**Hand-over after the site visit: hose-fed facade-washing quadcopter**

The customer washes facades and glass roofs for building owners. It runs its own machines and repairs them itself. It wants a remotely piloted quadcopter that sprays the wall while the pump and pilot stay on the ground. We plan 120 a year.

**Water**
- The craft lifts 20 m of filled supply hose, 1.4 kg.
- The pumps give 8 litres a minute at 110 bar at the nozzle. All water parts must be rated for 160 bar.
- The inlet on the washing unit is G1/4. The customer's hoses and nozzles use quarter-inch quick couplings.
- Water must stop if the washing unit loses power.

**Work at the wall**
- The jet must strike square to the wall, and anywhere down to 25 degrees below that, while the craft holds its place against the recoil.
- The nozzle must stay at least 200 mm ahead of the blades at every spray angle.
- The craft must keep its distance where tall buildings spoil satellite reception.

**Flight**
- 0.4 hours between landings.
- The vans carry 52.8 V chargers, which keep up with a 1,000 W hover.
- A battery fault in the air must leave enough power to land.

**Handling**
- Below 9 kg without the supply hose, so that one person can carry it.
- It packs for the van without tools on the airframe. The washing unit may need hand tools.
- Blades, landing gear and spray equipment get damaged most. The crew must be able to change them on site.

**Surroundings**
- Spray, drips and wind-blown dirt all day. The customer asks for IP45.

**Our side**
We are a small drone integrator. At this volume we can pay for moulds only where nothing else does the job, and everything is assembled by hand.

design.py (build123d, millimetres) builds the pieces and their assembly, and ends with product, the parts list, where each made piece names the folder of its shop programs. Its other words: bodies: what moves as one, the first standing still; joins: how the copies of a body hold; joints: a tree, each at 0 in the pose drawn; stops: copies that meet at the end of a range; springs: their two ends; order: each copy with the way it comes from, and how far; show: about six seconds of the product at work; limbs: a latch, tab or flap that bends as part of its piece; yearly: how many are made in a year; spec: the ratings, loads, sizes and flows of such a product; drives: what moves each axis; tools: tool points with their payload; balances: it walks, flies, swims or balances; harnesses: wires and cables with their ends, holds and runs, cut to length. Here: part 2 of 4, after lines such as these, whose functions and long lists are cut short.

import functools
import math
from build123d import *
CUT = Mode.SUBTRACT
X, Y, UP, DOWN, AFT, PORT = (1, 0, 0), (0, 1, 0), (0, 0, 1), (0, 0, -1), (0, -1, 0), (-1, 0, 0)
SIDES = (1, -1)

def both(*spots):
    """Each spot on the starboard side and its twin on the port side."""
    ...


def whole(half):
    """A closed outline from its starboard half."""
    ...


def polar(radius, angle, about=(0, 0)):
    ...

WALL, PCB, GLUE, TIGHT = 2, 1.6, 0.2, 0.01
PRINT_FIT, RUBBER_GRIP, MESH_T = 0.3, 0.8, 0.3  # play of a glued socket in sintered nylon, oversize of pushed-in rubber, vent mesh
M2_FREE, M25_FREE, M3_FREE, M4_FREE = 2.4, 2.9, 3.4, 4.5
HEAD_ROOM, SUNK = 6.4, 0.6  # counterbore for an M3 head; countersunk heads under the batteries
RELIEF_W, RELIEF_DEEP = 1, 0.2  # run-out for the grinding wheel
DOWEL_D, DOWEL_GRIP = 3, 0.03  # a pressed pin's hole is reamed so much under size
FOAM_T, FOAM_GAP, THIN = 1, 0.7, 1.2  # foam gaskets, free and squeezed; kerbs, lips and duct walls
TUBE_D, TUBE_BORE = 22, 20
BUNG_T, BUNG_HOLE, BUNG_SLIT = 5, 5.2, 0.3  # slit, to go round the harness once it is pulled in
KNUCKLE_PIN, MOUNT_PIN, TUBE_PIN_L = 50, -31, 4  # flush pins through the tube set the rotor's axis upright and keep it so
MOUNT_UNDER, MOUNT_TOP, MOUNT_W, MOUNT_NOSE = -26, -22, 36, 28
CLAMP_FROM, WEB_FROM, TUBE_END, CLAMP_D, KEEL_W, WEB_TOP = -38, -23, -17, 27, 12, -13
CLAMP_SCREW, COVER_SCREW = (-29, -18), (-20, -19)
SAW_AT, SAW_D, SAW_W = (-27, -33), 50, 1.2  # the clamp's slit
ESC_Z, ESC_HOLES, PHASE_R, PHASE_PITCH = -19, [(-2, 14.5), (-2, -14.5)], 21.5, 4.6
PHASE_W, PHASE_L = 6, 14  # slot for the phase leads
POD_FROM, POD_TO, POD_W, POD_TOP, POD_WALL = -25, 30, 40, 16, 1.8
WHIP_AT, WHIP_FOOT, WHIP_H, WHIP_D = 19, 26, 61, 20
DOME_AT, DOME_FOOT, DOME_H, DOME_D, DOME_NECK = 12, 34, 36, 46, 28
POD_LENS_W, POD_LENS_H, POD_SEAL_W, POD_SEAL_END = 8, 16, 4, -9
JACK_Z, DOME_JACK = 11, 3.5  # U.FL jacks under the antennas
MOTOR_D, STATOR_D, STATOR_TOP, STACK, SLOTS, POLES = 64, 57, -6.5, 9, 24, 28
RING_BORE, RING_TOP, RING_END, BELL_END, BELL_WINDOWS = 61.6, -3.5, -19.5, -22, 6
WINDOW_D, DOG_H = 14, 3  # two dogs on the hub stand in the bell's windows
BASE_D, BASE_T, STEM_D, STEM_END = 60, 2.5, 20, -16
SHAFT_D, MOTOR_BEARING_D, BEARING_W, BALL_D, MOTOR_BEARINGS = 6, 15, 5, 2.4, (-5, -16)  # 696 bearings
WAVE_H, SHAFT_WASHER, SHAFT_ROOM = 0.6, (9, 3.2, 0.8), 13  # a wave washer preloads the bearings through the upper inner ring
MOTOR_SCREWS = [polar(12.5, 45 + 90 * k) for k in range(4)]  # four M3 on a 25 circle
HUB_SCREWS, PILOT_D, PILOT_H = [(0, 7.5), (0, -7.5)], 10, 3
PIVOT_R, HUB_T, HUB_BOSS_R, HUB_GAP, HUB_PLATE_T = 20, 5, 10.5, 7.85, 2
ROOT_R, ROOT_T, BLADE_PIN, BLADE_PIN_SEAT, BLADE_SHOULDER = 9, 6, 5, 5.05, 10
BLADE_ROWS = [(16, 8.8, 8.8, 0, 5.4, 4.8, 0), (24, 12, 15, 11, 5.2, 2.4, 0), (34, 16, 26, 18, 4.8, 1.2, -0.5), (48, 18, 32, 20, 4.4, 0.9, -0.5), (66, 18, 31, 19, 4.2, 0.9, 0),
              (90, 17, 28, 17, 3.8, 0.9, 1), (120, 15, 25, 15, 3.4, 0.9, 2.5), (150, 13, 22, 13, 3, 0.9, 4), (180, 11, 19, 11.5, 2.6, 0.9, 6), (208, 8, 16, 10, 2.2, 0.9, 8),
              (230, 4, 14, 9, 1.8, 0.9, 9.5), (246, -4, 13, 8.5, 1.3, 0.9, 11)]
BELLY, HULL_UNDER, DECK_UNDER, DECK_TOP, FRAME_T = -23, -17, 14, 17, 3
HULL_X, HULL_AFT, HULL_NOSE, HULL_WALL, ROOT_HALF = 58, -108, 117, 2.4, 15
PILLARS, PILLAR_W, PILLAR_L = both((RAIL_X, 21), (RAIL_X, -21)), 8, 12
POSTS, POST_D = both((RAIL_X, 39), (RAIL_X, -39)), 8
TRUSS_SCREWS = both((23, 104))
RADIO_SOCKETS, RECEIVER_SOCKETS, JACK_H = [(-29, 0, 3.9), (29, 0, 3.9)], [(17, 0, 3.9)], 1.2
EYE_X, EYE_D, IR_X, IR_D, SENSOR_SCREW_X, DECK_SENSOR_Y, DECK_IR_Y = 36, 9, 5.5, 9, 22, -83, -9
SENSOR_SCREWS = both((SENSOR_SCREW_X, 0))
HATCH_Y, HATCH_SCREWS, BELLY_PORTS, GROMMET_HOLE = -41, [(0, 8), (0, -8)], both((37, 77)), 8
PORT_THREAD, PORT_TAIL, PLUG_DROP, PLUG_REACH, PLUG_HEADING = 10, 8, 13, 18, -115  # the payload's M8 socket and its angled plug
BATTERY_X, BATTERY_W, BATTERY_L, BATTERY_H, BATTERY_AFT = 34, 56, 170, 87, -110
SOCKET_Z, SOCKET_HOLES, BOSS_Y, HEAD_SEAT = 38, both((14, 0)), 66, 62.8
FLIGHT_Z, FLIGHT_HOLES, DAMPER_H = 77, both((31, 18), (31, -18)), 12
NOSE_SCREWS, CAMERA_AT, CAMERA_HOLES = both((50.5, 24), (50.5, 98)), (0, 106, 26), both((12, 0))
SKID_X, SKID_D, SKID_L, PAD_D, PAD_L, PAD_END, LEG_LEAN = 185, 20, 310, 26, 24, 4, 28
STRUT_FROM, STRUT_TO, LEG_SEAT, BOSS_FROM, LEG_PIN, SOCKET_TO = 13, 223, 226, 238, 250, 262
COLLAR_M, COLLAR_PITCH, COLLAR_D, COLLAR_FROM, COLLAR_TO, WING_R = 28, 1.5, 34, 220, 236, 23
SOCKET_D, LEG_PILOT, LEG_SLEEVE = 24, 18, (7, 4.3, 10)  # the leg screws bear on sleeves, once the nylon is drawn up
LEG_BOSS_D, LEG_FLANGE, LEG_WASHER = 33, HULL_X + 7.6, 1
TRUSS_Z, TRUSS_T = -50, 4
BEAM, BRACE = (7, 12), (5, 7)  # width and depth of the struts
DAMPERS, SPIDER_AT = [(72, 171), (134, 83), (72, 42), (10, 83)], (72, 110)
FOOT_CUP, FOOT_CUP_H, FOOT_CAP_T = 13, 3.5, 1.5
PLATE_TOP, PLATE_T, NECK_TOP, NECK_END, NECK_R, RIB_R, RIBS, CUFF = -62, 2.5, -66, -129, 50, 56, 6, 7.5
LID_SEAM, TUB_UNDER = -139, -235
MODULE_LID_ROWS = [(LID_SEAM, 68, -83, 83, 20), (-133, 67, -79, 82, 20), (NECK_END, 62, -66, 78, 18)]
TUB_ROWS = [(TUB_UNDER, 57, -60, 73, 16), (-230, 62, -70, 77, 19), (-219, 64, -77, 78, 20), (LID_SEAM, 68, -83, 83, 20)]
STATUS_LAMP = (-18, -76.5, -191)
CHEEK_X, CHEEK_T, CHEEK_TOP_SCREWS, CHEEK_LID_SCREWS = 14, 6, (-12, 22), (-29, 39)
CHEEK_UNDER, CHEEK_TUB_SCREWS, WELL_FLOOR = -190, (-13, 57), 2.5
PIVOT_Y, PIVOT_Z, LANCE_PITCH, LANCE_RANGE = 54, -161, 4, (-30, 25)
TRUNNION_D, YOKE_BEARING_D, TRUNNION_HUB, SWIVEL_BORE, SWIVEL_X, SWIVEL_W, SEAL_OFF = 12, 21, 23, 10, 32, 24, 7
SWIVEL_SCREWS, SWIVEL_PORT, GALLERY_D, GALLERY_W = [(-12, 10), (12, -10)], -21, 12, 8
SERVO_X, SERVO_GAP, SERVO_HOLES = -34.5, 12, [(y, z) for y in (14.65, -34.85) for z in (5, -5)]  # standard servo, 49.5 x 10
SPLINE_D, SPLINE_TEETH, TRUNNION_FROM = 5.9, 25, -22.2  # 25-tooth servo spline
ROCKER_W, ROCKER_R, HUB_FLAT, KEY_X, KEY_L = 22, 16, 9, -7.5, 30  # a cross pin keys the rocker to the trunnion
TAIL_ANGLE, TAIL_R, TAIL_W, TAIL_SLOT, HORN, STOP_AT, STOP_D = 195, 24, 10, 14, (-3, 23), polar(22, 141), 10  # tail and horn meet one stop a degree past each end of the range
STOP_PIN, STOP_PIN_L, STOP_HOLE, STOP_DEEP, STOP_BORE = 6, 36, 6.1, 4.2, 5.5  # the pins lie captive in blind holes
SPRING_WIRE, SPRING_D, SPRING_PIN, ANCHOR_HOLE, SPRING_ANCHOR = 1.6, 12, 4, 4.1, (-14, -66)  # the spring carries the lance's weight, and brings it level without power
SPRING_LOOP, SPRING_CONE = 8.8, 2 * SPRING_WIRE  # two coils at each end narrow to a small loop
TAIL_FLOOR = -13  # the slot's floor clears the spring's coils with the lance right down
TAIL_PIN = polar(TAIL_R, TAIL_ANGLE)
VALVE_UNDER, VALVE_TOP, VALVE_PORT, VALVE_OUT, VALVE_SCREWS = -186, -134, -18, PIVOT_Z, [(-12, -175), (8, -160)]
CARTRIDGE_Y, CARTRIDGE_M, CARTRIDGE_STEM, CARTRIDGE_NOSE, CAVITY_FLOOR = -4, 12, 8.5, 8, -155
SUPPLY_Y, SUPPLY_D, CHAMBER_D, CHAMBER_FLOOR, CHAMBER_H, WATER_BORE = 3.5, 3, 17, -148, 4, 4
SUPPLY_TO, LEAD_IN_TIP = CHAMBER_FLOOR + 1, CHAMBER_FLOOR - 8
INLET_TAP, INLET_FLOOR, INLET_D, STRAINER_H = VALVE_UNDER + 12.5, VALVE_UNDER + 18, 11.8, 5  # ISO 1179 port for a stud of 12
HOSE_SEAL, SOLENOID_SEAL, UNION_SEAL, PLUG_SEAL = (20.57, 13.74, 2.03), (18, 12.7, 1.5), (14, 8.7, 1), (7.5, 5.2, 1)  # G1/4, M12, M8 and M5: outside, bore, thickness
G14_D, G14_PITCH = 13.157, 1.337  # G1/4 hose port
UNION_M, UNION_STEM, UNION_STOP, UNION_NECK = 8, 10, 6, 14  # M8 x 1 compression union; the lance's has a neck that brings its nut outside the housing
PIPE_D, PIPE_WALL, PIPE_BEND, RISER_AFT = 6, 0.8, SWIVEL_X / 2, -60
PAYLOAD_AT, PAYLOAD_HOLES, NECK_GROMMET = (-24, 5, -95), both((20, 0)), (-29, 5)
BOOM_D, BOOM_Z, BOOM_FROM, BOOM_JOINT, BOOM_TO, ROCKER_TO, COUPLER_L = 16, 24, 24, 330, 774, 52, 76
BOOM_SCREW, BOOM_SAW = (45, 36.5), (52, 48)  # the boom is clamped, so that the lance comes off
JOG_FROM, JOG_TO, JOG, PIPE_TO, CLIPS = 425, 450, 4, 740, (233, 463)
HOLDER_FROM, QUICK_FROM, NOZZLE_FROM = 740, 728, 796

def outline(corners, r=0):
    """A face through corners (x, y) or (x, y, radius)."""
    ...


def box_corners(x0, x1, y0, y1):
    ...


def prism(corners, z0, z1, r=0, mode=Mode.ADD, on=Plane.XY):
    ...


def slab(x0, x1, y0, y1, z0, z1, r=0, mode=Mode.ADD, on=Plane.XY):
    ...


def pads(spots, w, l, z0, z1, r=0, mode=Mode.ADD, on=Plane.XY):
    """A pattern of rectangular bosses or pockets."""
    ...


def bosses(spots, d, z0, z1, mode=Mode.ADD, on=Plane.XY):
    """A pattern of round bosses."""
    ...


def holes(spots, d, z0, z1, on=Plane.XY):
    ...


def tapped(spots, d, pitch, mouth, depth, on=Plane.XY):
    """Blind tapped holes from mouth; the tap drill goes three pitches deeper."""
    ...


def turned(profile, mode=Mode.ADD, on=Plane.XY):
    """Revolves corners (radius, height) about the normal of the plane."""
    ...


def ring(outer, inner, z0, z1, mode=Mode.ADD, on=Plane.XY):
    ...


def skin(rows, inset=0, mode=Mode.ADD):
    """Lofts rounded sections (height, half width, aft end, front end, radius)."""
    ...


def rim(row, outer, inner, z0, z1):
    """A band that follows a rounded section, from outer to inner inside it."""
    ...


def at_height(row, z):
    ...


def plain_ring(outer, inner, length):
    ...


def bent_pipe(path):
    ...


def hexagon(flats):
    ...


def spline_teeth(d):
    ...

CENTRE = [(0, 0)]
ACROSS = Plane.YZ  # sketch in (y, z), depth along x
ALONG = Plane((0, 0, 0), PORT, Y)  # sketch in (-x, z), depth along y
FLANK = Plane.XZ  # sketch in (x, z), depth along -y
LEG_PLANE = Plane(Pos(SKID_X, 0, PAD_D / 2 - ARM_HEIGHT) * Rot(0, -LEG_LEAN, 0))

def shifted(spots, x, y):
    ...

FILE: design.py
def make_motor_mount():
    half = MOUNT_W / 2
    with BuildPart() as mount:
        with BuildSketch(ACROSS.offset(CLAMP_FROM)) as clamp:
            Circle(CLAMP_D / 2)
            Polygon(*box_corners(-KEEL_W / 2, KEEL_W / 2, MOUNT_UNDER, 0), align=None)
            fillet(clamp.vertices().filter_by(lambda v: -14 < v.Y < -10), 2.2)
        extrude(amount=WEB_FROM - CLAMP_FROM)
        prism([(half, MOUNT_UNDER), (half, WEB_TOP), (CLAMP_D / 2, WEB_TOP, 3.5), (CLAMP_D / 2, CLAMP_D / 2, CLAMP_D / 2), (-CLAMP_D / 2, CLAMP_D / 2, CLAMP_D / 2),
               (-CLAMP_D / 2, WEB_TOP, 3.5), (-half, WEB_TOP), (-half, MOUNT_UNDER)], WEB_FROM, TUBE_END, on=ACROSS)
        prism([(TUBE_END, -half), (MOUNT_NOSE, -half, 14), (MOUNT_NOSE, half, 14), (TUBE_END, half)], MOUNT_UNDER, MOUNT_TOP)
        prism([(CLAMP_FROM, -15), (CLAMP_FROM, MOUNT_UNDER), (-27, MOUNT_UNDER)], -half, half, mode=CUT, on=FLANK)
        bosses(ESC_HOLES, 5, MOUNT_TOP, ESC_Z)
        holes(CENTRE, TUBE_D + 0.05, CLAMP_FROM, TUBE_END, ACROSS)
        holes([(MOUNT_PIN, 0)], DOWEL_D - DOWEL_GRIP, 0, CLAMP_D)
        holes(CENTRE, SHAFT_ROOM, MOUNT_UNDER, MOUNT_TOP)
        pads([(PHASE_R, 0)], PHASE_W, PHASE_L, MOUNT_UNDER, MOUNT_TOP, 2.9, CUT)
        holes(MOTOR_SCREWS, M3_FREE, MOUNT_UNDER, MOUNT_TOP)
        holes(ESC_HOLES, 2, MOUNT_UNDER, ESC_Z)
        holes([SAW_AT], SAW_D, -SAW_W / 2, SAW_W / 2, FLANK)
        holes([CLAMP_SCREW], 3, -KEEL_W / 2, 0, FLANK)
        holes([CLAMP_SCREW], M3_FREE, 0, KEEL_W / 2, FLANK)
        for side in SIDES:
            tapped([COVER_SCREW], 2.5, 0.45, side * half, -side * 5.5, FLANK)
    return mount.part


def make_phase_bush():
    with BuildPart() as bush:
        pads(CENTRE, PHASE_W + 0.6, PHASE_L + 0.6, 0, BUNG_T, 3.2)
        pads(CENTRE, 3.6, 11.8, 0, BUNG_T, 1.7, CUT)
    return bush.part


def make_thermal_pad():
    with BuildPart() as pad:
        pads(CENTRE, 5, 26, 0, ESC_Z - MOUNT_TOP, 1)
    return pad.part


def pod_body(wall):
    half = POD_W / 2 - wall
    with BuildPart() as body:
        prism([(POD_FROM + wall, -half), (POD_TO - wall, -half, 15.5 - wall), (POD_TO - wall, half, 15.5 - wall), (POD_FROM + wall, half)], MOUNT_UNDER, POD_TOP - wall)
        fillet(body.edges().group_by(Axis.Z)[-1].sort_by(Axis.X)[1:], 8 - wall)
    return body.part


def arch(r, foot):
    return [(-r, foot), (r, foot), (r, r, r), (-r, r, r)]


def pod_cover(at, turret, bore):
    half = POD_W / 2 - 1
    with BuildPart() as cover:
        add(pod_body(0))
        turned(turret, on=Plane((at, 0, 0)))
        add(pod_body(POD_WALL), mode=CUT)
        holes([(at, 0)], bore, 0, DOME_FOOT + 5)
        prism([(-half, POD_SEAL_END), (half, POD_SEAL_END), (half, POD_TOP - 1, 7), (-half, POD_TOP - 1, 7)], POD_FROM + 1, WEB_FROM + POD_SEAL_W, on=ACROSS)  # land for the foam tape
        prism(arch(CLAMP_D / 2 + FOAM_GAP, MOUNT_UNDER), POD_FROM + POD_WALL, WEB_FROM + POD_SEAL_W, mode=CUT, on=ACROSS)
        prism(arch(CLAMP_D / 2 + PRINT_FIT, MOUNT_UNDER), POD_FROM, WEB_FROM, mode=CUT, on=ACROSS)
        pads([(0, -1)], POD_LENS_W + PRINT_FIT, POD_LENS_H + PRINT_FIT, POD_TO - 3, POD_TO + 1, 3.1, CUT, ACROSS)
        holes([COVER_SCREW], M25_FREE, -POD_W, POD_W, FLANK)
    return cover.part


def make_front_pod_cover():
    return pod_cover(WHIP_AT, [(0, 8), (10.8, 8), (WHIP_D / 2, WHIP_FOOT), (7.9, WHIP_FOOT), (7.9, WHIP_FOOT + 5.5), (7.4, WHIP_FOOT + 6), (0, WHIP_FOOT + 6)], 7.2)


def make_rear_pod_cover():
    return pod_cover(DOME_AT, [(0, 8), (15, 8), (DOME_NECK / 2, DOME_FOOT - 2), (DOME_D / 2, DOME_FOOT), (DOME_D / 2, DOME_FOOT + 1.5), (21.1, DOME_FOOT + 1.5), (21.1, DOME_FOOT + 5), (19, DOME_FOOT + 5),
                               (19, DOME_FOOT + 2), (0, DOME_FOOT + 2)], 23)


def make_whip_housing():
    with BuildPart() as housing:
        turned([(8, 0), (WHIP_D / 2, 0), (6, WHIP_H, 2), (0, WHIP_H), (0, WHIP_H - 1.5), (4.6, WHIP_H - 1.5), (8, 7)])
    return housing.part


def make_antenna_dome():
    with BuildPart() as dome:
        turned([(21.2, 1.5), (DOME_D / 2, 1.5), (20, DOME_H, 3), (0, DOME_H), (0, DOME_H - 1.5), (18.6, DOME_H - 1.5, 1.5), (21.2, 5.5)])
    return dome.part


def make_pod_lens():
    with BuildPart() as lens:
        pads(CENTRE, POD_LENS_W, POD_LENS_H, 0, 2, 3)
    return lens.part


# ---- Motors and propellers
BASE_TURNED = [(BASE_D / 2, 0), (BASE_D / 2, -BASE_T), (16, -BASE_T), (16, STATOR_TOP), (STEM_D / 2 - 0.02, STATOR_TOP), (STEM_D / 2 - 0.02, STEM_END + 0.5), (9.5, STEM_END)]
SEAT_R, LAND_D, LAND_FROM, LAND_TO = (MOTOR_BEARING_D - TIGHT) / 2, 13.5, MOTOR_BEARINGS[1] + BEARING_W, MOTOR_BEARINGS[0]  # a land between the bearings holds the rotor both ways
BASE_BORE = [(7.8, STEM_END), (SEAT_R, STEM_END + 0.3), (SEAT_R, LAND_FROM), (LAND_D / 2, LAND_FROM), (LAND_D / 2, LAND_TO), (SEAT_R, LAND_TO), (SEAT_R, -0.3), (7.8, 0)]
BELL_SPIGOT, BELL_DISH = -17, (11.5, 28.5)
WINDOWS = [polar(PIVOT_R, 360 / BELL_WINDOWS * k) for k in range(BELL_WINDOWS)]
JOURNAL_D = SHAFT_D - TIGHT  # g6: the inner rings slide
SHAFT_TURNED = [(4, BELL_END - PILOT_H - 1.5), (4, BELL_END - PILOT_H), (SHAFT_D / 2 + 0.015, BELL_END - PILOT_H), (SHAFT_D / 2 + 0.015, STEM_END - 0.5), (JOURNAL_D / 2, STEM_END), (JOURNAL_D / 2, WAVE_H - 0.2), (2.8, WAVE_H)]


def make_motor_base():
    with BuildPart() as base:
        turned(BASE_TURNED + BASE_BORE)
        holes(MOTOR_SCREWS, 3, STATOR_TOP, 0)
        with BuildSketch():
            with PolarLocations(PHASE_R, 4):
                RectangleRounded(PHASE_W, PHASE_L, 2.9)
        extrude(amount=-BASE_T, mode=CUT)
    return base.part


def make_motor_bell():
    hub, lip = BELL_DISH
    with BuildPart() as bell:
        turned([(SHAFT_D / 2, STEM_END), (4, STEM_END), (4, BELL_SPIGOT), (hub, BELL_SPIGOT), (hub, RING_END), (lip, RING_END), (lip, BELL_SPIGOT), (RING_BORE / 2 - 0.02, BELL_SPIGOT),
                (RING_BORE / 2 - 0.02, RING_END), (MOTOR_D / 2, RING_END), (MOTOR_D / 2, BELL_END + 1), (MOTOR_D / 2 - 1, BELL_END), (PILOT_D / 2 - 0.02, BELL_END),
                (PILOT_D / 2 - 0.02, BELL_END - PILOT_H), (SHAFT_D / 2, BELL_END - PILOT_H)])
        holes(WINDOWS, WINDOW_D, BELL_END, RING_END)
        holes(HUB_SCREWS, 3, BELL_END, BELL_SPIGOT)
    return bell.part


def make_motor_shaft():
    with BuildPart() as shaft:
        turned([(0, SHAFT_TURNED[0][1]), *SHAFT_TURNED, (0, SHAFT_TURNED[-1][1])])
        ring(SHAFT_D + 1, SHAFT_D - 2 * RELIEF_DEEP, SHAFT_TURNED[1][1], SHAFT_TURNED[1][1] + RELIEF_W, CUT)
        tapped(CENTRE, 3, 0.5, SHAFT_TURNED[-1][1], -6.5)
    return shaft.part


PIVOTS = both((PIVOT_R, 0))
HUB_PLAN = [(-28, -7.5, 7), (0, -13, 20), (28, -7.5, 7), (28, 7.5, 7), (0, 13, 20), (-28, 7.5, 7)]


def make_hub():
    with BuildPart() as hub:
        prism(HUB_PLAN, -HUB_T, 0)
        bosses(CENTRE, 2 * HUB_BOSS_R, -HUB_T - HUB_GAP, -HUB_T)
        bosses(PIVOTS, WINDOW_D - 0.2, 0, DOG_H)
        holes(CENTRE, PILOT_D, -HUB_T - HUB_GAP, 0)
        holes(HUB_SCREWS, 3.2, -HUB_T - HUB_GAP, 0)
        holes(PIVOTS, 4, -HUB_T, DOG_H)
    return hub.part


def make_hub_plate():
    with BuildPart() as plate:
        prism(HUB_PLAN, 0, HUB_PLATE_T)
        holes(HUB_SCREWS, M3_FREE, 0, HUB_PLATE_T)
        holes(PIVOTS, BLADE_PIN_SEAT, 0, HUB_PLATE_T)  # reamed, so that the pivots bear at both ends
    return plate.part


def aerofoil(x, ahead, behind, pitch, thick, land, rise):
    """A cambered section with a small upright land at each edge."""
    def spot(s, up):
        y, z = polar(s, pitch)
        return Vector(x, y, z + rise + up)
    crest, belly = ahead - 0.42 * (ahead + behind), (thick - land) * 0.15
    return Wire([Edge.make_spline([spot(ahead, land / 2), spot(crest, thick - land / 2 - belly), spot(-behind, land / 2)], parameters=[0, 0.5, 1]), Edge.make_line(spot(-behind, land / 2), spot(-behind, -land / 2)),
                 Edge.make_spline([spot(-behind, -land / 2), spot(crest, -land / 2 - belly), spot(ahead, -land / 2)], parameters=[0, 0.5, 1]), Edge.make_line(spot(ahead, -land / 2), spot(ahead, land / 2))])


@functools.cache
def make_ccw_blade():
    neck = BLADE_ROWS[0][0]
    with BuildPart() as blade:
        add(Solid.make_loft([aerofoil(*row) for row in BLADE_ROWS]))
        prism([(-ROOT_R, -ROOT_R, ROOT_R), (neck, -ROOT_R), (neck, ROOT_R), (-ROOT_R, ROOT_R, ROOT_R)], -ROOT_T / 2, ROOT_T / 2)
        holes(CENTRE, BLADE_PIN + 0.2, -ROOT_T, ROOT_T)
    return blade.part


def make_cw_blade():
    with BuildPart() as blade:
        mirror(make_ccw_blade(), Plane.XZ)
    return blade.part


# ---- Legs. z runs up the strut, y along the skid.
def make_leg_mount():
    screws, top = [(y, 0) for _, y in PILLARS[::2]], DECK_TOP - 0.5
    with BuildPart() as mount:
        turned([(0, BOSS_FROM), (LEG_BOSS_D / 2, BOSS_FROM), (LEG_BOSS_D / 2, 266), (9, 286), (0, 286)], on=LEG_PLANE)
        slab(-27, 27, -16, top, HULL_X, LEG_FLANGE, 5, on=ACROSS)
        prism([(HULL_X, -20), (76, -20), (72, 2), (LEG_FLANGE, top), (HULL_X, top)], -12, 12, on=FLANK)  # rib
        prism([(HULL_X, -14.5), (LEG_FLANGE + 1, -14.5), (72, -11), (72, 11), (LEG_FLANGE + 1, 14.5), (HULL_X, 14.5)], -20, 0)  # blends
        for side in SIDES:
            prism([(50, -20), (50, -25), (62, -42), (66, -20)], *sorted((side * 9, side * 12)), on=FLANK)  # gussets
        prism([(0, BELLY - 0.2), (52, BELLY - 0.2), (HULL_X, HULL_UNDER - 0.2), (HULL_X, 30), (0, 30)], -30, 30, mode=CUT, on=FLANK)
        holes(CENTRE, SOCKET_D + PRINT_FIT, BOSS_FROM, SOCKET_TO, LEG_PLANE)
        holes([(0, LEG_PIN)], M3_FREE, -LEG_BOSS_D, LEG_BOSS_D, Plane(LEG_PLANE.location * FLANK.location))
        holes(screws, LEG_SLEEVE[0] + PRINT_FIT, HULL_X, LEG_FLANGE, ACROSS)
    return mount.part


LEG_SOCKET = [(13, LEG_SEAT), (COLLAR_M / 2, LEG_SEAT + 1), (COLLAR_M / 2, BOSS_FROM), (SOCKET_D / 2, BOSS_FROM), (SOCKET_D / 2, SOCKET_TO - 0.5), (11.5, SOCKET_TO)]
LEG_PLUG = [(9.4, 195), ((TUBE_BORE - GLUE) / 2, 195.5), ((TUBE_BORE - GLUE) / 2, STRUT_TO), (12.8, STRUT_TO), (12.8, LEG_SEAT), (LEG_PILOT / 2 - 0.03, LEG_SEAT), (LEG_PILOT / 2 - 0.03, 252.5), (8.5, 253)]
LEG_PLUG_BORE, LEG_PIN_HOLE = 14, DOWEL_D - DOWEL_GRIP


def make_leg_socket():
    with BuildPart() as socket:
        turned([(LEG_PILOT / 2, LEG_SEAT), *LEG_SOCKET, (LEG_PILOT / 2, SOCKET_TO)])
        holes([(0, LEG_PIN)], LEG_PIN_HOLE, -16, 16, FLANK)
    return socket.part


def make_leg_plug():
    with BuildPart() as plug:
        turned([(LEG_PLUG_BORE / 2, LEG_PLUG[0][1]), *LEG_PLUG, (LEG_PLUG_BORE / 2, LEG_PLUG[-1][1])])
        pads(CENTRE, 3.1, 30, LEG_PIN - 2, SOCKET_TO, mode=CUT)  # the cross pin clocks the skid
    return plug.part


COLLAR_TAP_TO = LEG_SEAT - 0.5


def make_wing_collar():
    with BuildPart() as collar:
        with BuildSketch(Plane.XY.offset(COLLAR_FROM)) as plan:
            Circle(COLLAR_D / 2)
            RectangleRounded(6, 2 * WING_R, 2.5)
            fillet(plan.vertices().filter_by(lambda v: 15 < abs(v.Y) < 18), 3.5)
        extrude(amount=COLLAR_TO - COLLAR_FROM)
        holes(CENTRE, TUBE_D + 0.5, COLLAR_FROM, COLLAR_TO)
        holes(CENTRE, COLLAR_M - COLLAR_PITCH, STRUT_TO, COLLAR_TO)
        holes(CENTRE, COLLAR_M, COLLAR_TAP_TO, COLLAR_TO)
    return collar.part


def make_skid_tee():
    with BuildPart() as tee:
        turned([(0, -19.5), (11.5, -19.5), (12.5, -18), (12.5, 18), (11.5, 19.5), (0, 19.5)], on=ALONG)
        turned([(0, 0), (11, 0), (14, 12), (13.2, 40), (12.2, 43), (0, 43)])
        holes(CENTRE, SKID_D + PRINT_FIT, -20, 20, ALONG)
        holes(CENTRE, TUBE_D + PRINT_FIT, STRUT_FROM, 43)
    return tee.part


def make_skid_pad():
    r = PAD_D / 2
    with BuildPart() as pad:
        turned([((SKID_D - RUBBER_GRIP) / 2, PAD_END - PAD_L), (r - 1.5, PAD_END - PAD_L), (r, -16), (r, -11), (r - 0.6, -10), (r, -9), (r, -4), (r - 0.6, -3), (r, -2), (r, PAD_END, 5), (0, PAD_END), (0, 0), ((SKID_D - RUBBER_GRIP) / 2, 0)])
    return pad.part


# ---- Damped camera bracket
def strut(a, b, w, h):
    a, b = Vector(a), Vector(b)
    pads(CENTRE, w, h, 0, (b - a).length, on=Plane(a, Vector(UP).cross(b - a), b - a))


def strut_pockets(a, b, w, h, ribbed):
    """A channel in a strut's underside, or a row of three-cornered pockets between slanting ribs."""
    a, b = Vector(a), Vector(b)
    under, length, half, end = Plane(a, b - a, (b - a).cross(Vector(UP).cross(b - a))).offset(-h / 2), (b - a).length, w / 2 - 1, 9
    count = int((length - 2 * end) / w) + 1
    row = [(length / 2 + w * (k - (count - 1) / 2), half * (-1) ** k) for k in range(count)]
    pockets = [[(x - 0.7 * w, y), (x + 0.7 * w, y), (x, -y)] for x, y in row] if ribbed else [box_corners(end, length - end, -half, half)]
    extrude([under * outline(corners, 0.4) for corners in pockets], amount=h / 2, dir=under.z_dir, mode=CUT)


def make_truss():
    nose, side, _, inner = [(*s, TRUSS_Z + BEAM[1] / 2) for s in DAMPERS]
    foot, knee = (*TRUSS_SCREWS[0], BELLY - 7), (23, 144, -42)
    braces = [(*s, TRUSS_Z + BRACE[1] / 2) for s in (DAMPERS[3], (30, 60), DAMPERS[2], (104, 66), DAMPERS[1])]
    links = [*zip(braces, braces[1:]), ((23, 122, -37), (63, 122, -44))]
    beams, stay = [(knee, nose), (knee, side)], ((*DAMPERS[0], braces[0][2]), (84, 111, braces[0][2] + 2))
    with BuildPart() as truss:
        for a, b in ((foot, knee), *beams, (foot, inner), (knee, (0, *knee[1:])), (inner, (0, *inner[1:]))):
            strut(a, b, *BEAM)
        for a, b in (*links, stay):
            strut(a, b, *BRACE)
        for a, b in beams:
            strut_pockets(a, b, *BEAM, False)
        for a, b in links:
            strut_pockets(a, b, *BRACE, True)
        bosses([knee[:2]], 12, knee[2] - 7, knee[2] + 7)
        bosses([node[:2] for node in braces[1:-1]], 10, TRUSS_Z, TRUSS_Z + BRACE[1])
        bosses([node[:2] for node in (nose, side, inner)], 13, TRUSS_Z, TRUSS_Z + BEAM[1] + 0.5)
        bosses(TRUSS_SCREWS[:1], 13, BELLY - 14, BELLY)
        bosses(DAMPERS, 18, TRUSS_Z, TRUSS_Z + TRUSS_T)
        ring(19.4, 16, TRUSS_Z - 7, TRUSS_Z + TRUSS_T, on=Plane((*DAMPERS[3], 0)))  # cup round the inner damper
        holes([(knee[0], 133)], 3, TRUSS_Z, knee[2])
        holes(DAMPERS + TRUSS_SCREWS[:1], M3_FREE, TRUSS_Z, BELLY)
        holes(DAMPERS, HEAD_ROOM, TRUSS_Z + TRUSS_T, BELLY)
        holes(TRUSS_SCREWS[:1], HEAD_ROOM, TRUSS_Z, BELLY - 4)
        mirror(about=Plane.YZ)
        strut_pockets(*both(knee), *BEAM, True)
    return truss.part


def make_spider():
    feet, cup = shifted(DAMPERS, -SPIDER_AT[0], -SPIDER_AT[1]), -TRUSS_T - FOOT_CUP_H
    with BuildPart() as spider:
        for x, y in feet:
            leg, reach, root = Plane((0, 0, 0), (x, y, 0), UP), math.hypot(x, y), 4.5 if (x, y) == feet[2] else 8
            prism([(0, -root), (reach, -4.5), (reach, 4.5), (0, root)], -TRUSS_T - 1, 0, on=leg)
            channel = [(u, root + (4.5 - root) * u / reach - THIN) for u in (20, reach - 9)]
            prism([*[(u, -v) for u, v in channel], *channel[::-1]], -TRUSS_T - 1, -2.5, 1, CUT, leg)
            if root > 4.5:
                slab(24, reach - 20, -2.4, 2.4, -TRUSS_T, 0, 2, CUT, leg)
            slab(reach - 18 if root > 4.5 else 19, reach - 8, -THIN / 2, THIN / 2, -TRUSS_T, 0, on=leg)  # rib
            bosses([(reach - 17, 0)], 3.5, -TRUSS_T, 0, on=leg)
        bosses(feet, 16, cup, 0)
        bosses(CENTRE, 38, -10, 0)
        slab(17, 21.5, -7, 7, -9, -1, 1.5, on=Plane(Rot(0, 0, 148)))  # release button
        holes(CENTRE, 32, -10, -6)  # blanked camera seat
        for k in range(3):
            slab(14, 17, -5, 5, -10, -8.5, on=Plane(Rot(0, 0, 30 + 120 * k)))  # bayonet lugs
        pads(CENTRE, 22, 7, -8.5, -6, 1)
        pads(CENTRE, 19, 3, -8.5, -7, 0.5, CUT)
        bosses([(0, 10), (0, -10)], 6, -7.5, -6)
        bosses([(0, 10), (0, -10)], 3, -8.5, -7.5)
        holes(CENTRE, 32, -3.5, 0)
        holes(feet, M3_FREE, -TRUSS_T, 0)
        holes(feet, FOOT_CUP, cup, -TRUSS_T)
    return spider.part


def make_foot_cap():
    with BuildPart() as cap:
        bosses(CENTRE, FOOT_CUP + RUBBER_GRIP, 0, FOOT_CAP_T)
    return cap.part


# ---- Washing module
POST_TURNED = [(POST_D / 2, PLATE_TOP), (POST_D / 2, BELLY - 0.5), (3, BELLY - 0.5), (3, -DECK_UNDER - 0.3), (2.7, -DECK_UNDER)]
POST_STUD = [(1.5, PLATE_TOP - 9), (2, PLATE_TOP - 8.5), (2, PLATE_TOP)]  # M4: the module hangs on four nuts that a spanner reaches from the side
POST_THREAD_END, TOMMY_Z, TOMMY_D = PLATE_TOP - 1.2, -50, 2.5
CHEEK_MID = CHEEK_X + CHEEK_T / 2
YOKE_SCREWS, MODULE_LID_SCREWS = both(*[(CHEEK_MID, y) for y in CHEEK_TOP_SCREWS]), both(*[(CHEEK_MID, y) for y in CHEEK_LID_SCREWS])
TUB_SCREWS, LID_UNDER = both(*[(CHEEK_MID, y) for y in CHEEK_TUB_SCREWS]), NECK_END - WALL


def make_payload_post():
    with BuildPart() as post:
        turned([(0, POST_STUD[0][1]), *POST_STUD, *POST_TURNED, (0, POST_TURNED[-1][1])])
        holes([(0, TOMMY_Z)], TOMMY_D, -POST_D, POST_D, ACROSS)
        tapped(CENTRE, 3, 0.5, -DECK_UNDER, -6.5)
    return post.part


def make_payload_plate():
    x, y = POSTS[0]
    with BuildPart() as plate:
        prism(whole([(20, -22, 8), (x + 1, -y - 9, 5), (x + 9, -y, 5), (22, -12, 8), (22, 14, 8), (x + 9, y, 5), (x + 1, y + 9, 5), (20, 28, 8)]), 0, PLATE_T)
        slab(-11, 11, -13, 19, 0, PLATE_T, 5, CUT)
        holes(POSTS, M4_FREE, 0, PLATE_T)
        holes(YOKE_SCREWS, M3_FREE, 0, PLATE_T)
    return plate.part


def make_neck_cap():
    top = PLATE_TOP - PLATE_T
    with BuildPart() as cap:
        turned([(0, NECK_TOP), (NECK_R - WALL, NECK_TOP), (NECK_R - WALL, NECK_TOP - CUFF), (NECK_R - 0.6, NECK_TOP - CUFF), (NECK_R, NECK_TOP - CUFF + 1), (NECK_R, NECK_TOP), (NECK_R + WALL, NECK_TOP), (NECK_R + WALL, top), (0, top)])
        holes(YOKE_SCREWS, M3_FREE, NECK_TOP, top)
        bosses([NECK_GROMMET], 13, top - WALL, NECK_TOP)
        holes([NECK_GROMMET], GROMMET_HOLE, top - WALL, top)
    return cap.part


def neck_wall(out):
    """One side of the ribbed neck's wall, from the top down."""
    pitch = (NECK_TOP - NECK_END - 2 * CUFF) / RIBS
    return [(NECK_R + out, NECK_TOP), *[((RIB_R - 1.8 if k % 2 else NECK_R) + out, NECK_TOP - CUFF - pitch * k / 2) for k in range(2 * RIBS + 1)], (NECK_R + out, NECK_END)]


def make_ribbed_neck():
    with BuildPart() as neck:
        turned(neck_wall(0) + neck_wall(1.8)[::-1])
    return neck.part


def make_module_lid():
    gap, lip = ROCKER_W / 2 + 1, LID_SEAM - 3
    with BuildPart() as lid:
        skin(MODULE_LID_ROWS)
        skin([MODULE_LID_ROWS[0], (-134, 67, -79, 82, 20), (LID_UNDER, 63, -67, 79, 18)], WALL, CUT)
        turned([(NECK_R - WALL, NECK_END), (NECK_R, NECK_END), (NECK_R, NECK_END + CUFF - 1), (NECK_R - 0.6, NECK_END + CUFF), (NECK_R - WALL, NECK_END + CUFF)])
        rim(MODULE_LID_ROWS[0], 1.2, 3.6, LID_SEAM, LID_SEAM + 1.4)
        rim(MODULE_LID_ROWS[0], WALL + PRINT_FIT, 3.6, lip, LID_SEAM)  # a lip centres the housing
        pads([(0, CARTRIDGE_Y)], 2 * CHEEK_X, 27, LID_UNDER, NECK_END, mode=CUT)  # for the valve's coil
        pads(both((CHEEK_MID, 5)), CHEEK_T + 0.6, 58, LID_UNDER, NECK_END, mode=CUT)
        slab(-42, -24, -16, 20, LID_UNDER, NECK_END, 5, CUT)  # cable way
        slab(-gap, gap, PIVOT_Y, 90, lip, NECK_END, 1, CUT)
        holes(MODULE_LID_SCREWS, M3_FREE, LID_UNDER, NECK_END)
    return lid.part


def make_module_housing():
    gap, lamp = ROCKER_W / 2 + 1, [(-STATUS_LAMP[0], STATUS_LAMP[2])]
    with BuildPart() as tub:
        skin(TUB_ROWS)
        skin([(TUB_UNDER + WALL, 58, -61, 74, 16), at_height(TUB_ROWS[1], -229), *TUB_ROWS[2:]], WALL, CUT)
        bosses(CENTRE, 35, TUB_UNDER + WALL, TUB_UNDER + 8)
        bosses(TUB_SCREWS, 9.5, TUB_UNDER + WALL, CHEEK_UNDER)  # wells: the housing is screwed to the yoke from below
        holes(TUB_SCREWS, HEAD_ROOM, TUB_UNDER, CHEEK_UNDER - WELL_FLOOR)
        holes(TUB_SCREWS, M3_FREE, TUB_UNDER, CHEEK_UNDER)
        slab(-gap, gap, -188, -120, 70, 90, 5, CUT, ALONG)
        turned([(0, TUB_UNDER), (17, TUB_UNDER), (14, TUB_UNDER + 3, 4), (14, TUB_UNDER + 8), (0, TUB_UNDER + 8)], CUT)  # bell mouth for the hose, wide enough for a tube spanner
        holes(both((40, 50), (40, -45)), 3, TUB_UNDER, TUB_UNDER + WALL)  # drains
        bosses(lamp, 10, STATUS_LAMP[1] - 4, STATUS_LAMP[1], on=ALONG)
        holes(lamp, 5.1, STATUS_LAMP[1] - 5, STATUS_LAMP[1] + 1, ALONG)
    return tub.part


ANCHOR_Y, ANCHOR_Z = shifted([SPRING_ANCHOR], PIVOT_Y, PIVOT_Z)[0]
CHEEK_PLAN = [(-20, NECK_TOP), (-20, LID_UNDER, 3.5), (-34, LID_UNDER), (-34, -143, 3), (-18, -153, 6), (-18, CHEEK_UNDER, 2), (ANCHOR_Y - 5, CHEEK_UNDER, 3.5), (ANCHOR_Y - 5, ANCHOR_Z - 5, 4),
              (ANCHOR_Y + 5, ANCHOR_Z - 5, 4), (ANCHOR_Y + 5, CHEEK_UNDER, 3.5), (64, CHEEK_UNDER, 5), (73, -176, 6), (73, -148, 6), (46, LID_UNDER), (30, LID_UNDER, 3.5), (30, NECK_TOP)]
BOARD_STUDS = [(PAYLOAD_AT[1] + y, PAYLOAD_AT[2]) for y, _ in PAYLOAD_HOLES]

def cheek(side, taps):
    inner, outer = sorted((side * CHEEK_X, side * (CHEEK_X + CHEEK_T)))
    with BuildPart() as plate:
        prism(CHEEK_PLAN, inner, outer, on=ACROSS)
        slab(-9, 19, -128, -80, inner, outer, 6, CUT, ACROSS)
        slab(-11, 26, -150, -134, inner, outer, 6, CUT, ACROSS)
        slab(-6, 34, -184, -171, inner, outer, 6, CUT, ACROSS)
        holes([(PIVOT_Y, PIVOT_Z)], 18, inner, outer, ACROSS)
        holes([(PIVOT_Y, PIVOT_Z)], YOKE_BEARING_D - TIGHT, *sorted((side * CHEEK_X, side * (CHEEK_X + BEARING_W))), ACROSS)
        for spot, d in ((STOP_AT, STOP_HOLE), (SPRING_ANCHOR, ANCHOR_HOLE)):
            holes(shifted([spot], PIVOT_Y, PIVOT_Z), d, *sorted((side * CHEEK_X, side * (CHEEK_X + STOP_DEEP))), ACROSS)
        holes(VALVE_SCREWS, M3_FREE, inner, outer, ACROSS)
        holes(taps, 3, inner, outer, ACROSS)
        tapped([(side * CHEEK_MID, y) for y in CHEEK_TOP_SCREWS], 3, 0.5, NECK_TOP, -7)
        tapped([(side * CHEEK_MID, y) for y in CHEEK_LID_SCREWS], 3, 0.5, LID_UNDER, -7)
        tapped([(side * CHEEK_MID, y) for y in CHEEK_TUB_SCREWS], 3, 0.5, CHEEK_UNDER, 7)
    return plate.part


def make_right_cheek():
    return cheek(1, shifted(SWIVEL_SCREWS, PIVOT_Y, PIVOT_Z))


def make_left_cheek():
    return cheek(-1, shifted(SERVO_HOLES, PIVOT_Y, PIVOT_Z) + BOARD_STUDS)


def make_valve_block():
    cavity = [(0, CARTRIDGE_Y)]
    with BuildPart() as block:
        slab(-CHEEK_X, CHEEK_X, VALVE_PORT, 12, VALVE_UNDER, VALVE_TOP, 1)
        holes(CENTRE, INLET_D, VALVE_UNDER, INLET_FLOOR)
        holes(CENTRE, G14_D, VALVE_UNDER, INLET_TAP)
        holes([(0, SUPPLY_Y)], SUPPLY_D, INLET_FLOOR, SUPPLY_TO)
        holes(cavity, CHAMBER_D, CHAMBER_FLOOR, CHAMBER_FLOOR + CHAMBER_H)
        holes(cavity, CARTRIDGE_M - 1, CHAMBER_FLOOR, VALVE_TOP)
        holes(cavity, CARTRIDGE_M, VALVE_TOP - CARTRIDGE_STEM, VALVE_TOP)
        holes(cavity, CARTRIDGE_NOSE, CAVITY_FLOOR, CHAMBER_FLOOR)
        turned([(0, LEAD_IN_TIP), (4.6, CHAMBER_FLOOR), (0, CHAMBER_FLOOR)], CUT, Plane((*cavity[0], 0)))  # lead-in of 30 degrees for the nose's seal
        holes(cavity, WATER_BORE, VALVE_OUT, CAVITY_FLOOR)
        holes([(0, VALVE_OUT)], UNION_M - 1, VALVE_PORT, CARTRIDGE_Y + 1, ALONG)
        holes([(0, VALVE_OUT)], UNION_M, VALVE_PORT, VALVE_PORT + UNION_STEM + 0.5, ALONG)
        for side in SIDES:
            tapped(VALVE_SCREWS, 3, 0.5, side * CHEEK_X, -side * 7, ACROSS)
    return block.part


def make_swivel_block():
    with BuildPart() as block:
        slab(SWIVEL_PORT, 16, -14, 14, -SWIVEL_W / 2, SWIVEL_W / 2, 4, on=ACROSS)
        holes(CENTRE, SWIVEL_BORE, -SWIVEL_W, SWIVEL_W, ACROSS)
        # the water runs all round; the seal passes clear of the port's edge, and a ramp of 14 degrees leads it back into the bore
        turned([(0, -GALLERY_W / 2), (SWIVEL_BORE / 2, -GALLERY_W / 2), (GALLERY_D / 2, 0), (SWIVEL_BORE / 2, GALLERY_W / 2), (0, GALLERY_W / 2)], CUT, ACROSS)
        holes(SWIVEL_SCREWS, M4_FREE, -SWIVEL_W, SWIVEL_W, ACROSS)
        holes(CENTRE, WATER_BORE, SWIVEL_PORT, 0, ALONG)
        tapped(CENTRE, UNION_M, 1, SWIVEL_PORT, UNION_STEM + 0.5, ALONG)
    return block.part


TRUNNION_TO, SEAL_GROOVE, SEAL_W = SWIVEL_X + SWIVEL_W / 2 + 2, 7.6, 2
TRUNNION_SEAT, PLUG_TAP = (TRUNNION_D - TIGHT) / 2, 8.5  # g6: only the outer rings are pressed
TRUNNION_TURNED = [(5.5, TRUNNION_FROM), (TRUNNION_SEAT, TRUNNION_FROM + 0.5), (TRUNNION_SEAT, -CHEEK_X), (7.2, -CHEEK_X), (7.2, -12), (TRUNNION_HUB / 2 - 0.015, -11), (TRUNNION_HUB / 2 - 0.015, 11), (7.2, 12), (7.2, CHEEK_X),
                   (TRUNNION_SEAT, CHEEK_X), (TRUNNION_SEAT, 19.2), (5.7, 19.5), (SWIVEL_BORE / 2 - 0.025, 19.5), (SWIVEL_BORE / 2 - 0.025, TRUNNION_TO - 1.2), (4.4, TRUNNION_TO)]


def make_trunnion():
    with BuildPart() as shaft:
        turned([(0, TRUNNION_FROM), *TRUNNION_TURNED, (0, TRUNNION_TO)], on=ACROSS)
        for x in (SWIVEL_X - SEAL_OFF, SWIVEL_X + SEAL_OFF):
            ring(12, SEAL_GROOVE, x - SEAL_W / 2, x + SEAL_W / 2, CUT, ACROSS)
        holes(CENTRE, 4.2, 0, TRUNNION_TO, ACROSS)
        holes(CENTRE, 5, TRUNNION_TO - PLUG_TAP, TRUNNION_TO, ACROSS)
        holes(CENTRE, 5.2, TRUNNION_FROM, TRUNNION_FROM + 7, ACROSS)
        prism(spline_teeth(SPLINE_D), TRUNNION_FROM, TRUNNION_FROM + 4, mode=CUT, on=ACROSS)
        pads(CENTRE, 2 * CHEEK_X, TRUNNION_HUB, HUB_FLAT, TRUNNION_HUB, mode=CUT, on=ALONG)  # face for the union's seal
        tapped(CENTRE, UNION_M, 1, HUB_FLAT, -UNION_STEM - 0.5, ALONG)
        holes([(-SWIVEL_X, 0)], WATER_BORE, -6, 0, ALONG)
        holes([(KEY_X, 0)], DOWEL_D - DOWEL_GRIP, -TRUNNION_HUB, TRUNNION_HUB)
    return shaft.part


def make_rocker():
    """Open in front, so that it passes the union without touching it."""
    under, top, lug, lip, half = BOOM_Z - 10.5, BOOM_Z + 10.5, BOOM_SCREW[1] + 4, HUB_FLAT - 1, TAIL_W / 2
    with BuildPart() as rocker:
        with BuildSketch(ACROSS.offset(-ROCKER_W / 2)) as side:
            Circle(ROCKER_R)
            SlotCenterPoint((0, 0), TAIL_PIN, TAIL_W)
            add(outline([(HORN[0], 0), (lip, 0), (lip, under), (ROCKER_TO, under, 1), (ROCKER_TO, lug, 2), (38, lug, 2), (34, top, 3.5), (22, top, 4), (19, HORN[1], 3.5), (*HORN, 1.5)]))
            fillet(side.vertices().filter_by(lambda v: v.X < 0 and abs(math.hypot(v.X, v.Y) - ROCKER_R) < 0.01), 3.2)
        extrude(amount=ROCKER_W)
        prism([(lip, -ROCKER_R), (ROCKER_TO, -ROCKER_R), (ROCKER_TO, under), (lip, under, 3.2)], -ROCKER_W, ROCKER_W, mode=CUT, on=ACROSS)
        holes(CENTRE, TRUNNION_HUB, -ROCKER_W, ROCKER_W, ACROSS)
        slab(-TAIL_SLOT / 2, TAIL_SLOT / 2, -2 * TAIL_R, TAIL_FLOOR, -ROCKER_R, ROCKER_R, mode=CUT)  # for the spring's hook
        holes([TAIL_PIN], SPRING_PIN - DOWEL_GRIP, -ROCKER_W, ROCKER_W, ACROSS)
        holes([(KEY_X, 0)], DOWEL_D - DOWEL_GRIP, -ROCKER_R, top)
        holes([(0, BOOM_Z)], BOOM_D + 0.05, BOOM_FROM, ROCKER_TO, ALONG)
        holes([BOOM_SAW], SAW_D, -SAW_W / 2, SAW_W / 2, ACROSS)
        holes([BOOM_SCREW], 3, -ROCKER_W, 0, ACROSS)
        holes([BOOM_SCREW], M3_FREE, 0, ROCKER_W, ACROSS)
    return rocker.part


def make_stop_sleeve():
    return plain_ring(STOP_D, STOP_BORE, ROCKER_W)


PIPE_STOP = UNION_SEAL[2] + UNION_STOP
RISER = [(0, VALVE_PORT - PIPE_STOP, VALVE_OUT), (0, RISER_AFT, VALVE_OUT), (SWIVEL_X, RISER_AFT, PIVOT_Z), (SWIVEL_X, PIVOT_Y + SWIVEL_PORT - PIPE_STOP, PIVOT_Z)]
WATER_LINE = [(0, HUB_FLAT + UNION_NECK + PIPE_STOP, 0), (0, JOG_FROM, 0), (0, JOG_TO, JOG), (0, PIPE_TO, JOG)]


def make_riser():
    start, first, second, end = map(Vector, RISER)
    ahead = Vector(Y) * PIPE_BEND
    with BuildLine() as path:
        Line(start, first + ahead)
        ThreePointArc(first + ahead, (first + second) / 2, second + ahead)
        Line(second + ahead, end)
    return bent_pipe(path.wire())


def make_water_line():
    with BuildLine() as path:
        FilletPolyline(*WATER_LINE, radius=PIPE_BEND)
    return bent_pipe(path.wire())


COUPLER_D = 19


def make_boom_coupler():
    return plain_ring(COUPLER_D, BOOM_D + GLUE, COUPLER_L)


def lance_clip(drop):
    with BuildPart() as clip:
        bosses(CENTRE, BOOM_D + 4, -9, 9, on=ALONG)
        bosses([(0, -drop)], PIPE_D + 3, -9, 9, on=ALONG)
        slab(-2.5, 2.5, -drop, 0, -9, 9, on=ALONG)
        holes(CENTRE, BOOM_D + PRINT_FIT, -9, 9, ALONG)
        holes([(0, -drop)], PIPE_D + 0.05, -9, 9, ALONG)
        prism(whole([(4, -drop - 5), (2.7, -drop - 2), (2.7, -drop)]), -9, 9, mode=CUT, on=ALONG)
    return clip.part


def make_rear_clip():
    return lance_clip(BOOM_Z)


def make_front_clip():
    return lance_clip(BOOM_Z - JOG)


def make_tip_holder():
    length, drop = BOOM_TO + WALL - HOLDER_FROM, BOOM_Z - JOG
    with BuildPart() as holder:
        bosses(CENTRE, BOOM_D + 6, 0, length, on=ALONG)
        bosses([(0, -drop)], 17, 0, length + 6, on=ALONG)
        slab(-5, 5, -drop, 0, 2, length, on=ALONG)
        holes(CENTRE, BOOM_D + PRINT_FIT, 0, length - WALL, ALONG)
        holes([(0, -drop)], 11 + PRINT_FIT, 0, length + 6, ALONG)
    return holder.part


# quarter-inch pressure-washer quick plug, with an orifice for a pencil jet and a knurl under the cap
NOZZLE_TURNED = [(3.9, 0), (4.5, 1.2), (4.5, 7), (5.85, 8.5), (5.85, 22), (4.02, 22), (4.02, 39.5), (3.5, 40)]
NOZZLE_GROOVE = (11, 14, 9.6)
ORIFICE, NOZZLE_DEEP, NOZZLE_CONE = 1.3, 37, 118  # a cone leads into the orifice, and the jet narrows to 1.1: 8 litres a minute at 110 bar
NOZZLE_CAP = [(7.5, 26), (8.5, 27), (8.5, 37), (6.5, 40)]


def make_nozzle():
    cone = [(d / 2, NOZZLE_DEEP - d / 2 / math.tan(math.radians(NOZZLE_CONE / 2))) for d in (ORIFICE, WATER_BORE)]
    with BuildPart() as nozzle:
        turned([(WATER_BORE / 2, 0), *NOZZLE_TURNED, (ORIFICE / 2, 40), *cone])
        ring(13, NOZZLE_GROOVE[2], *NOZZLE_GROOVE[:2], CUT)
    return nozzle.part


def make_nozzle_cap():
    with BuildPart() as cap:
        turned([(3.98, 26), *NOZZLE_CAP, (3.98, 40)])
    return cap.part


# ---- Bought parts
SCREW_HEADS = {("ISO4762", 2): (3.8, 2), ("ISO4762", 3): (5.5, 3), ("ISO4762", 5): (8.5, 5), ("ISO7380", 2.5): (4.7, 1.4), ("ISO7380", 3): (5.7, 1.65), ("ISO7380", 4): (7.6, 2.2),
               ("TAPPING", 2.2): (4.2, 1.8), ("TAPPING", 2.9): (5.5, 2.4), ("ISO10642", 3): (6.7, 0)}


@functools.cache
def make_screw(name):
    kind, size = name.split()
    d, length = map(float, size.lstrip("M").split("x"))
    head, high = SCREW_HEADS[kind, d]
    dome = [(d / 2, 0), (head / 2, 0), (head / 2, high * 0.25), (head * 0.4, high * 0.7), (head * 0.25, high)]
    top = {"ISO4762": [(d / 2, 0), (head / 2, 0), (head / 2, high, 0.3)], "ISO7380": dome, "TAPPING": dome, "ISO10642": [(d / 2, (d - head) / 2), (head / 2, 0)]}[kind]
    with BuildPart() as screw:
        turned([(0, -length), (d * 0.38, -length), (d / 2, d * 0.12 - length), *top, (0, high)])
        prism(hexagon(d * 0.6), high - d * 0.35, high, mode=CUT)
    return screw.part


def make_shoulder_screw(d, length, thread, reach, head, high):
    with BuildPart() as screw:
        turned([(0, -reach), (thread / 2, -reach), (thread / 2, -thread / 2), (thread * 0.375, -thread / 2), (thread * 0.375, 0), (d / 2, 0), (d / 2, length),
                (head / 2, length), (head / 2, length + high, 0.5), (0, length + high)])
        prism(hexagon(d / 2), length + high / 2, length + high, mode=CUT)
    return screw.part


def make_dowel(d, length):
    with BuildPart() as dowel:
        bosses(CENTRE, d, 0, length)
        chamfer(dowel.edges().filter_by(GeomType.CIRCLE), d / 10)
    return dowel.part


def make_insert(d, length):
    with BuildPart() as insert:
        ring(d + 1, d, -length, 0)
    return insert.part


def make_disc_stack(outer, bore, t, count, fitted):  # disc springs laid alternately, as squeezed
    pitch = fitted / count
    with BuildPart() as stack:
        for k in range(count):
            inside, outside = (k * pitch - 0.02 + (pitch - t + 0.04) * ((k + edge) % 2) for edge in (0, 1))
            turned([(bore / 2, inside), (outer / 2, outside), (outer / 2, outside + t), (bore / 2, inside + t)])
    return stack.part


def make_motor_race(outer):
    with BuildPart() as race:
        ring(*((MOTOR_BEARING_D, 9.4) if outer else (8.9, SHAFT_D)), 0, BEARING_W)
        with Locations((0, 0, BEARING_W / 2)):
            Torus((MOTOR_BEARING_D + SHAFT_D) / 4, BALL_D / 2 + TIGHT * outer, mode=CUT if outer else Mode.ADD)
    return race.part


def make_wave_washer(outer, bore, t):  # three waves, at its working height
    wave = (WAVE_H - t) / 2
    edges = [Edge.make_spline([(*polar(d / 2, a), wave + polar(wave + 0.02, 3 * a)[0]) for a in range(0, 360, 10)], periodic=True) for d in (bore, outer)]
    with BuildPart() as washer:
        extrude(Face.make_surface_from_curves(*edges), amount=t, dir=UP)
    return washer.part


SPRING_TOP = polar(TAIL_R, TAIL_ANGLE + LANCE_PITCH)


def make_lance_spring():
    length, r = math.dist(SPRING_ANCHOR, SPRING_TOP), (SPRING_LOOP - SPRING_WIRE) / 2
    eye = r - (SPRING_WIRE + SPRING_PIN) / 2
    end = eye + r - 0.5
    coils = [(SPRING_LOOP / 2, end), (SPRING_D / 2, end + SPRING_CONE), (SPRING_D / 2, length - end - SPRING_CONE), (SPRING_LOOP / 2, length - end)]
    with BuildPart() as spring:
        turned(coils + shifted(coils[::-1], -SPRING_WIRE, 0))
        for z, inward in ((eye, 1), (length - eye, -1)):
            with Locations(Pos(0, 0, z) * Rot(0, 90, 0)):
                Torus(r, SPRING_WIRE / 2)
            pads(CENTRE, 2 * r, SPRING_WIRE, *sorted((z + inward * (r - 0.3), z + inward * (r + 1.3))))  # the end coil turns into the loop
    return spring.part


def make_lock_nut():
    with BuildPart() as nut:
        prism(hexagon(7), 0, 3.2)
        turned([(0, 3.2), (3.3, 3.2), (3.3, 4.4), (2.8, 5), (0, 5)])
        holes(CENTRE, 4, 0, 5)
    return nut.part


def make_pod_seal():
    with BuildPart() as tape:
        prism(arch(CLAMP_D / 2 + FOAM_T, POD_SEAL_END), WEB_FROM, WEB_FROM + POD_SEAL_W, on=ACROSS)
        prism(arch(CLAMP_D / 2, MOUNT_UNDER), WEB_FROM, WEB_FROM + POD_SEAL_W, mode=CUT, on=ACROSS)
    return tape.part


def make_payload_socket():  # M8, A-coded
    with BuildPart() as socket:
        turned([(0, -PORT_TAIL), (PORT_THREAD / 2, -PORT_TAIL), (PORT_THREAD / 2, 0), (6.5, 0), (6.5, 3), (4, 3), (4, -4), (0, -4)])
    return socket.part


def make_socket_nut():
    with BuildPart() as nut:
        prism(hexagon(12), 0, 2.5)
        holes(CENTRE, PORT_THREAD, 0, 2.5)
    return nut.part


def make_payload_plug():
    with BuildPart() as plug:
        turned([(0, -2.5), (4, -2.5), (4, 3), (5, 3), (5, 8), (4.5, 8), (4.5, PLUG_DROP + 4.5, 1.5), (0, PLUG_DROP + 4.5)])
        turned([(0, 0), (3.8, 0), (3.8, 10), (2.8, PLUG_REACH), (0, PLUG_REACH)], on=Plane((0, 0, PLUG_DROP), Y, X))
    return plug.part


def make_o_ring(bore, cord):
    with BuildPart() as seal:
        Torus((bore + cord) / 2, cord / 2)
    return seal.part


def make_grommet(bore):
    with BuildPart() as grommet:
        turned([(bore / 2, -1.5), (5.5, -1.5, 1), (5.5, 0), (GROMMET_HOLE / 2, 0), (GROMMET_HOLE / 2, WALL), (5, WALL), (4.2, WALL + 1.5), (bore / 2, WALL + 1.5)])
    return grommet.part


def make_power_button():
    with BuildPart() as button:
        turned([(0, -2.2), (2, -2.2), (2, 1), (5, 1), (5, -1), (7.5, -1), (7.5, 0), (6, 0), (6, WALL), (7, WALL), (6, WALL + 1), (0, WALL + 1)])
    return button.part


def make_damper(d):
    with BuildPart() as damper:
        turned([(0, 0), (d / 2, 0), (d / 2, 2), (d * 0.42, DAMPER_H / 2, 6), (d / 2, DAMPER_H - 2), (d / 2, DAMPER_H), (0, DAMPER_H)])
        holes(CENTRE, 3, 0, 5.3)
        holes(CENTRE, 3, DAMPER_H - 5.3, DAMPER_H)
    return damper.part


def make_stator():
    with BuildPart() as stator:
        with BuildSketch(Plane.XY.offset(STATOR_TOP)):
            Circle(STATOR_D / 2)
            Circle(STATOR_D / 2 - 1.2, mode=CUT)
            with PolarLocations(STATOR_D / 2, SLOTS, 180 / SLOTS):
                Rectangle(4, 1.6, mode=CUT)
            with PolarLocations(22, SLOTS):
                Rectangle(11.5, 2.2)
            Circle(17)
            Circle(STEM_D / 2, mode=CUT)
        extrude(amount=-STACK)
        with Locations((0, 0, STATOR_TOP - STACK / 2 + 0.5)):
            with PolarLocations(22.5, SLOTS):
                Box(8, 4.4, STACK + 3)  # coils
    return stator.part


def make_magnet_ring():
    with BuildPart() as rotor:
        with BuildSketch(Plane.XY.offset(STATOR_TOP + 0.5)):
            with PolarLocations(STATOR_D / 2 + 1.5, POLES):
                Rectangle(2.4, 5.2)
        extrude(amount=-STACK - 1)
        ring(MOTOR_D, RING_BORE, RING_END, RING_TOP)
    return rotor.part


def make_link_antenna():
    stub = JACK_Z + JACK_H - WHIP_FOOT
    with BuildPart() as antenna:
        turned([(0, JACK_Z - WHIP_FOOT), (1, JACK_Z - WHIP_FOOT), (1, stub), (3.5, stub), (3.5, 6), (5, 6), (5, 8), (3, 8), (3, 56, 1), (0, 56)])
    return antenna.part


def make_satellite_antenna():
    stub = JACK_Z + JACK_H - DOME_FOOT
    with BuildPart() as antenna:
        turned([(0, stub), (7, stub), (7, 2), (18, 2), (18, 4), (13, 4), (13, 31, 2), (0, 31)])
        bosses([(0, DOME_JACK), (0, -DOME_JACK)], 2, stub - JACK_H, stub)
    return antenna.part


def make_battery():
    half = BATTERY_W / 2
    with BuildPart() as pack:
        slab(-half, half, 0, BATTERY_L, 0, BATTERY_H, 5)
        chamfer(pack.edges().group_by(Axis.Z)[-1] + pack.edges().group_by(Axis.Z)[0], 1.5)
        pads([(0, 0), (0, BATTERY_H)], 5.5, 5.6, 0, BATTERY_L, mode=CUT, on=ALONG)
        pads([(0, SOCKET_Z - DECK_TOP)], 20.4, 12.4, BATTERY_L - 8.5, BATTERY_L, 1, CUT, ALONG)
        for side in SIDES:
            slab(16, BATTERY_L - 14, 10, BATTERY_H - 12, *sorted((side * (half - 0.8), side * half)), 6, CUT, ACROSS)
        pads([(0, 14 + 4 * k) for k in range(4)], 30, 1.6, 0, 0.8, 0.7, CUT, ALONG)
        pads([(5 * k, 72) for k in (-1.5, -0.5, 0.5, 1.5)], 3, 1.6, 0, 0.6, 0.7, CUT, ALONG)  # charge lamps
        holes([(0, 62)], 8, 0, 0.6, ALONG)
    return pack.part


def make_battery_socket():
    with BuildPart() as socket:
        pads(CENTRE, 20, 12, -14, 16, 1)
        pads(CENTRE, 35, 12, 0, 2, 2)
        pads([(4 * k, 0) for k in (-1.5, -0.5, 0.5, 1.5)], 2, 12, -14, -7, mode=CUT)
        holes(SOCKET_HOLES, M2_FREE, 0, 2)
    return socket.part


def lens_barrels(spots, d, length):
    bosses(spots, d, 0, length)
    holes(spots, d - 2.5, length - 0.6, length)


def make_side_sensor():
    with BuildPart() as sensor:
        pads(CENTRE, 83, 10, -6, 0, 2)
        lens_barrels(both((EYE_X, 0)), EYE_D, 4.5)
        lens_barrels(both((IR_X, 0)), IR_D - 1, 4)
        holes(SENSOR_SCREWS, 2, -5, 0)
    return sensor.part


def make_deck_sensor():
    with BuildPart() as sensor:
        prism(whole([(12, DECK_IR_Y - 5), (12, -6), (42, -6), (42, 6)]), -6, 0, 2)
        lens_barrels(both((EYE_X, 0)), EYE_D, 2.5)
        lens_barrels(both((IR_X, DECK_IR_Y)), IR_D, 2.5)
        holes(SENSOR_SCREWS, M2_FREE, -6, 0)
        holes(SENSOR_SCREWS, 6.6, -3, 0)
    return sensor.part


def make_nose_camera():
    with BuildPart() as camera:
        slab(-8.5, 8.5, -6, 6, 0, 18, 1.5)
        pads(CENTRE, 30, 7, 0, 2, 2)
        bosses([(0, 9)], 12, 6, 11.5, on=ALONG)
        holes([(0, 9)], 9, 11, 11.5, ALONG)
        holes(CAMERA_HOLES, M2_FREE, 0, 2)
    return camera.part
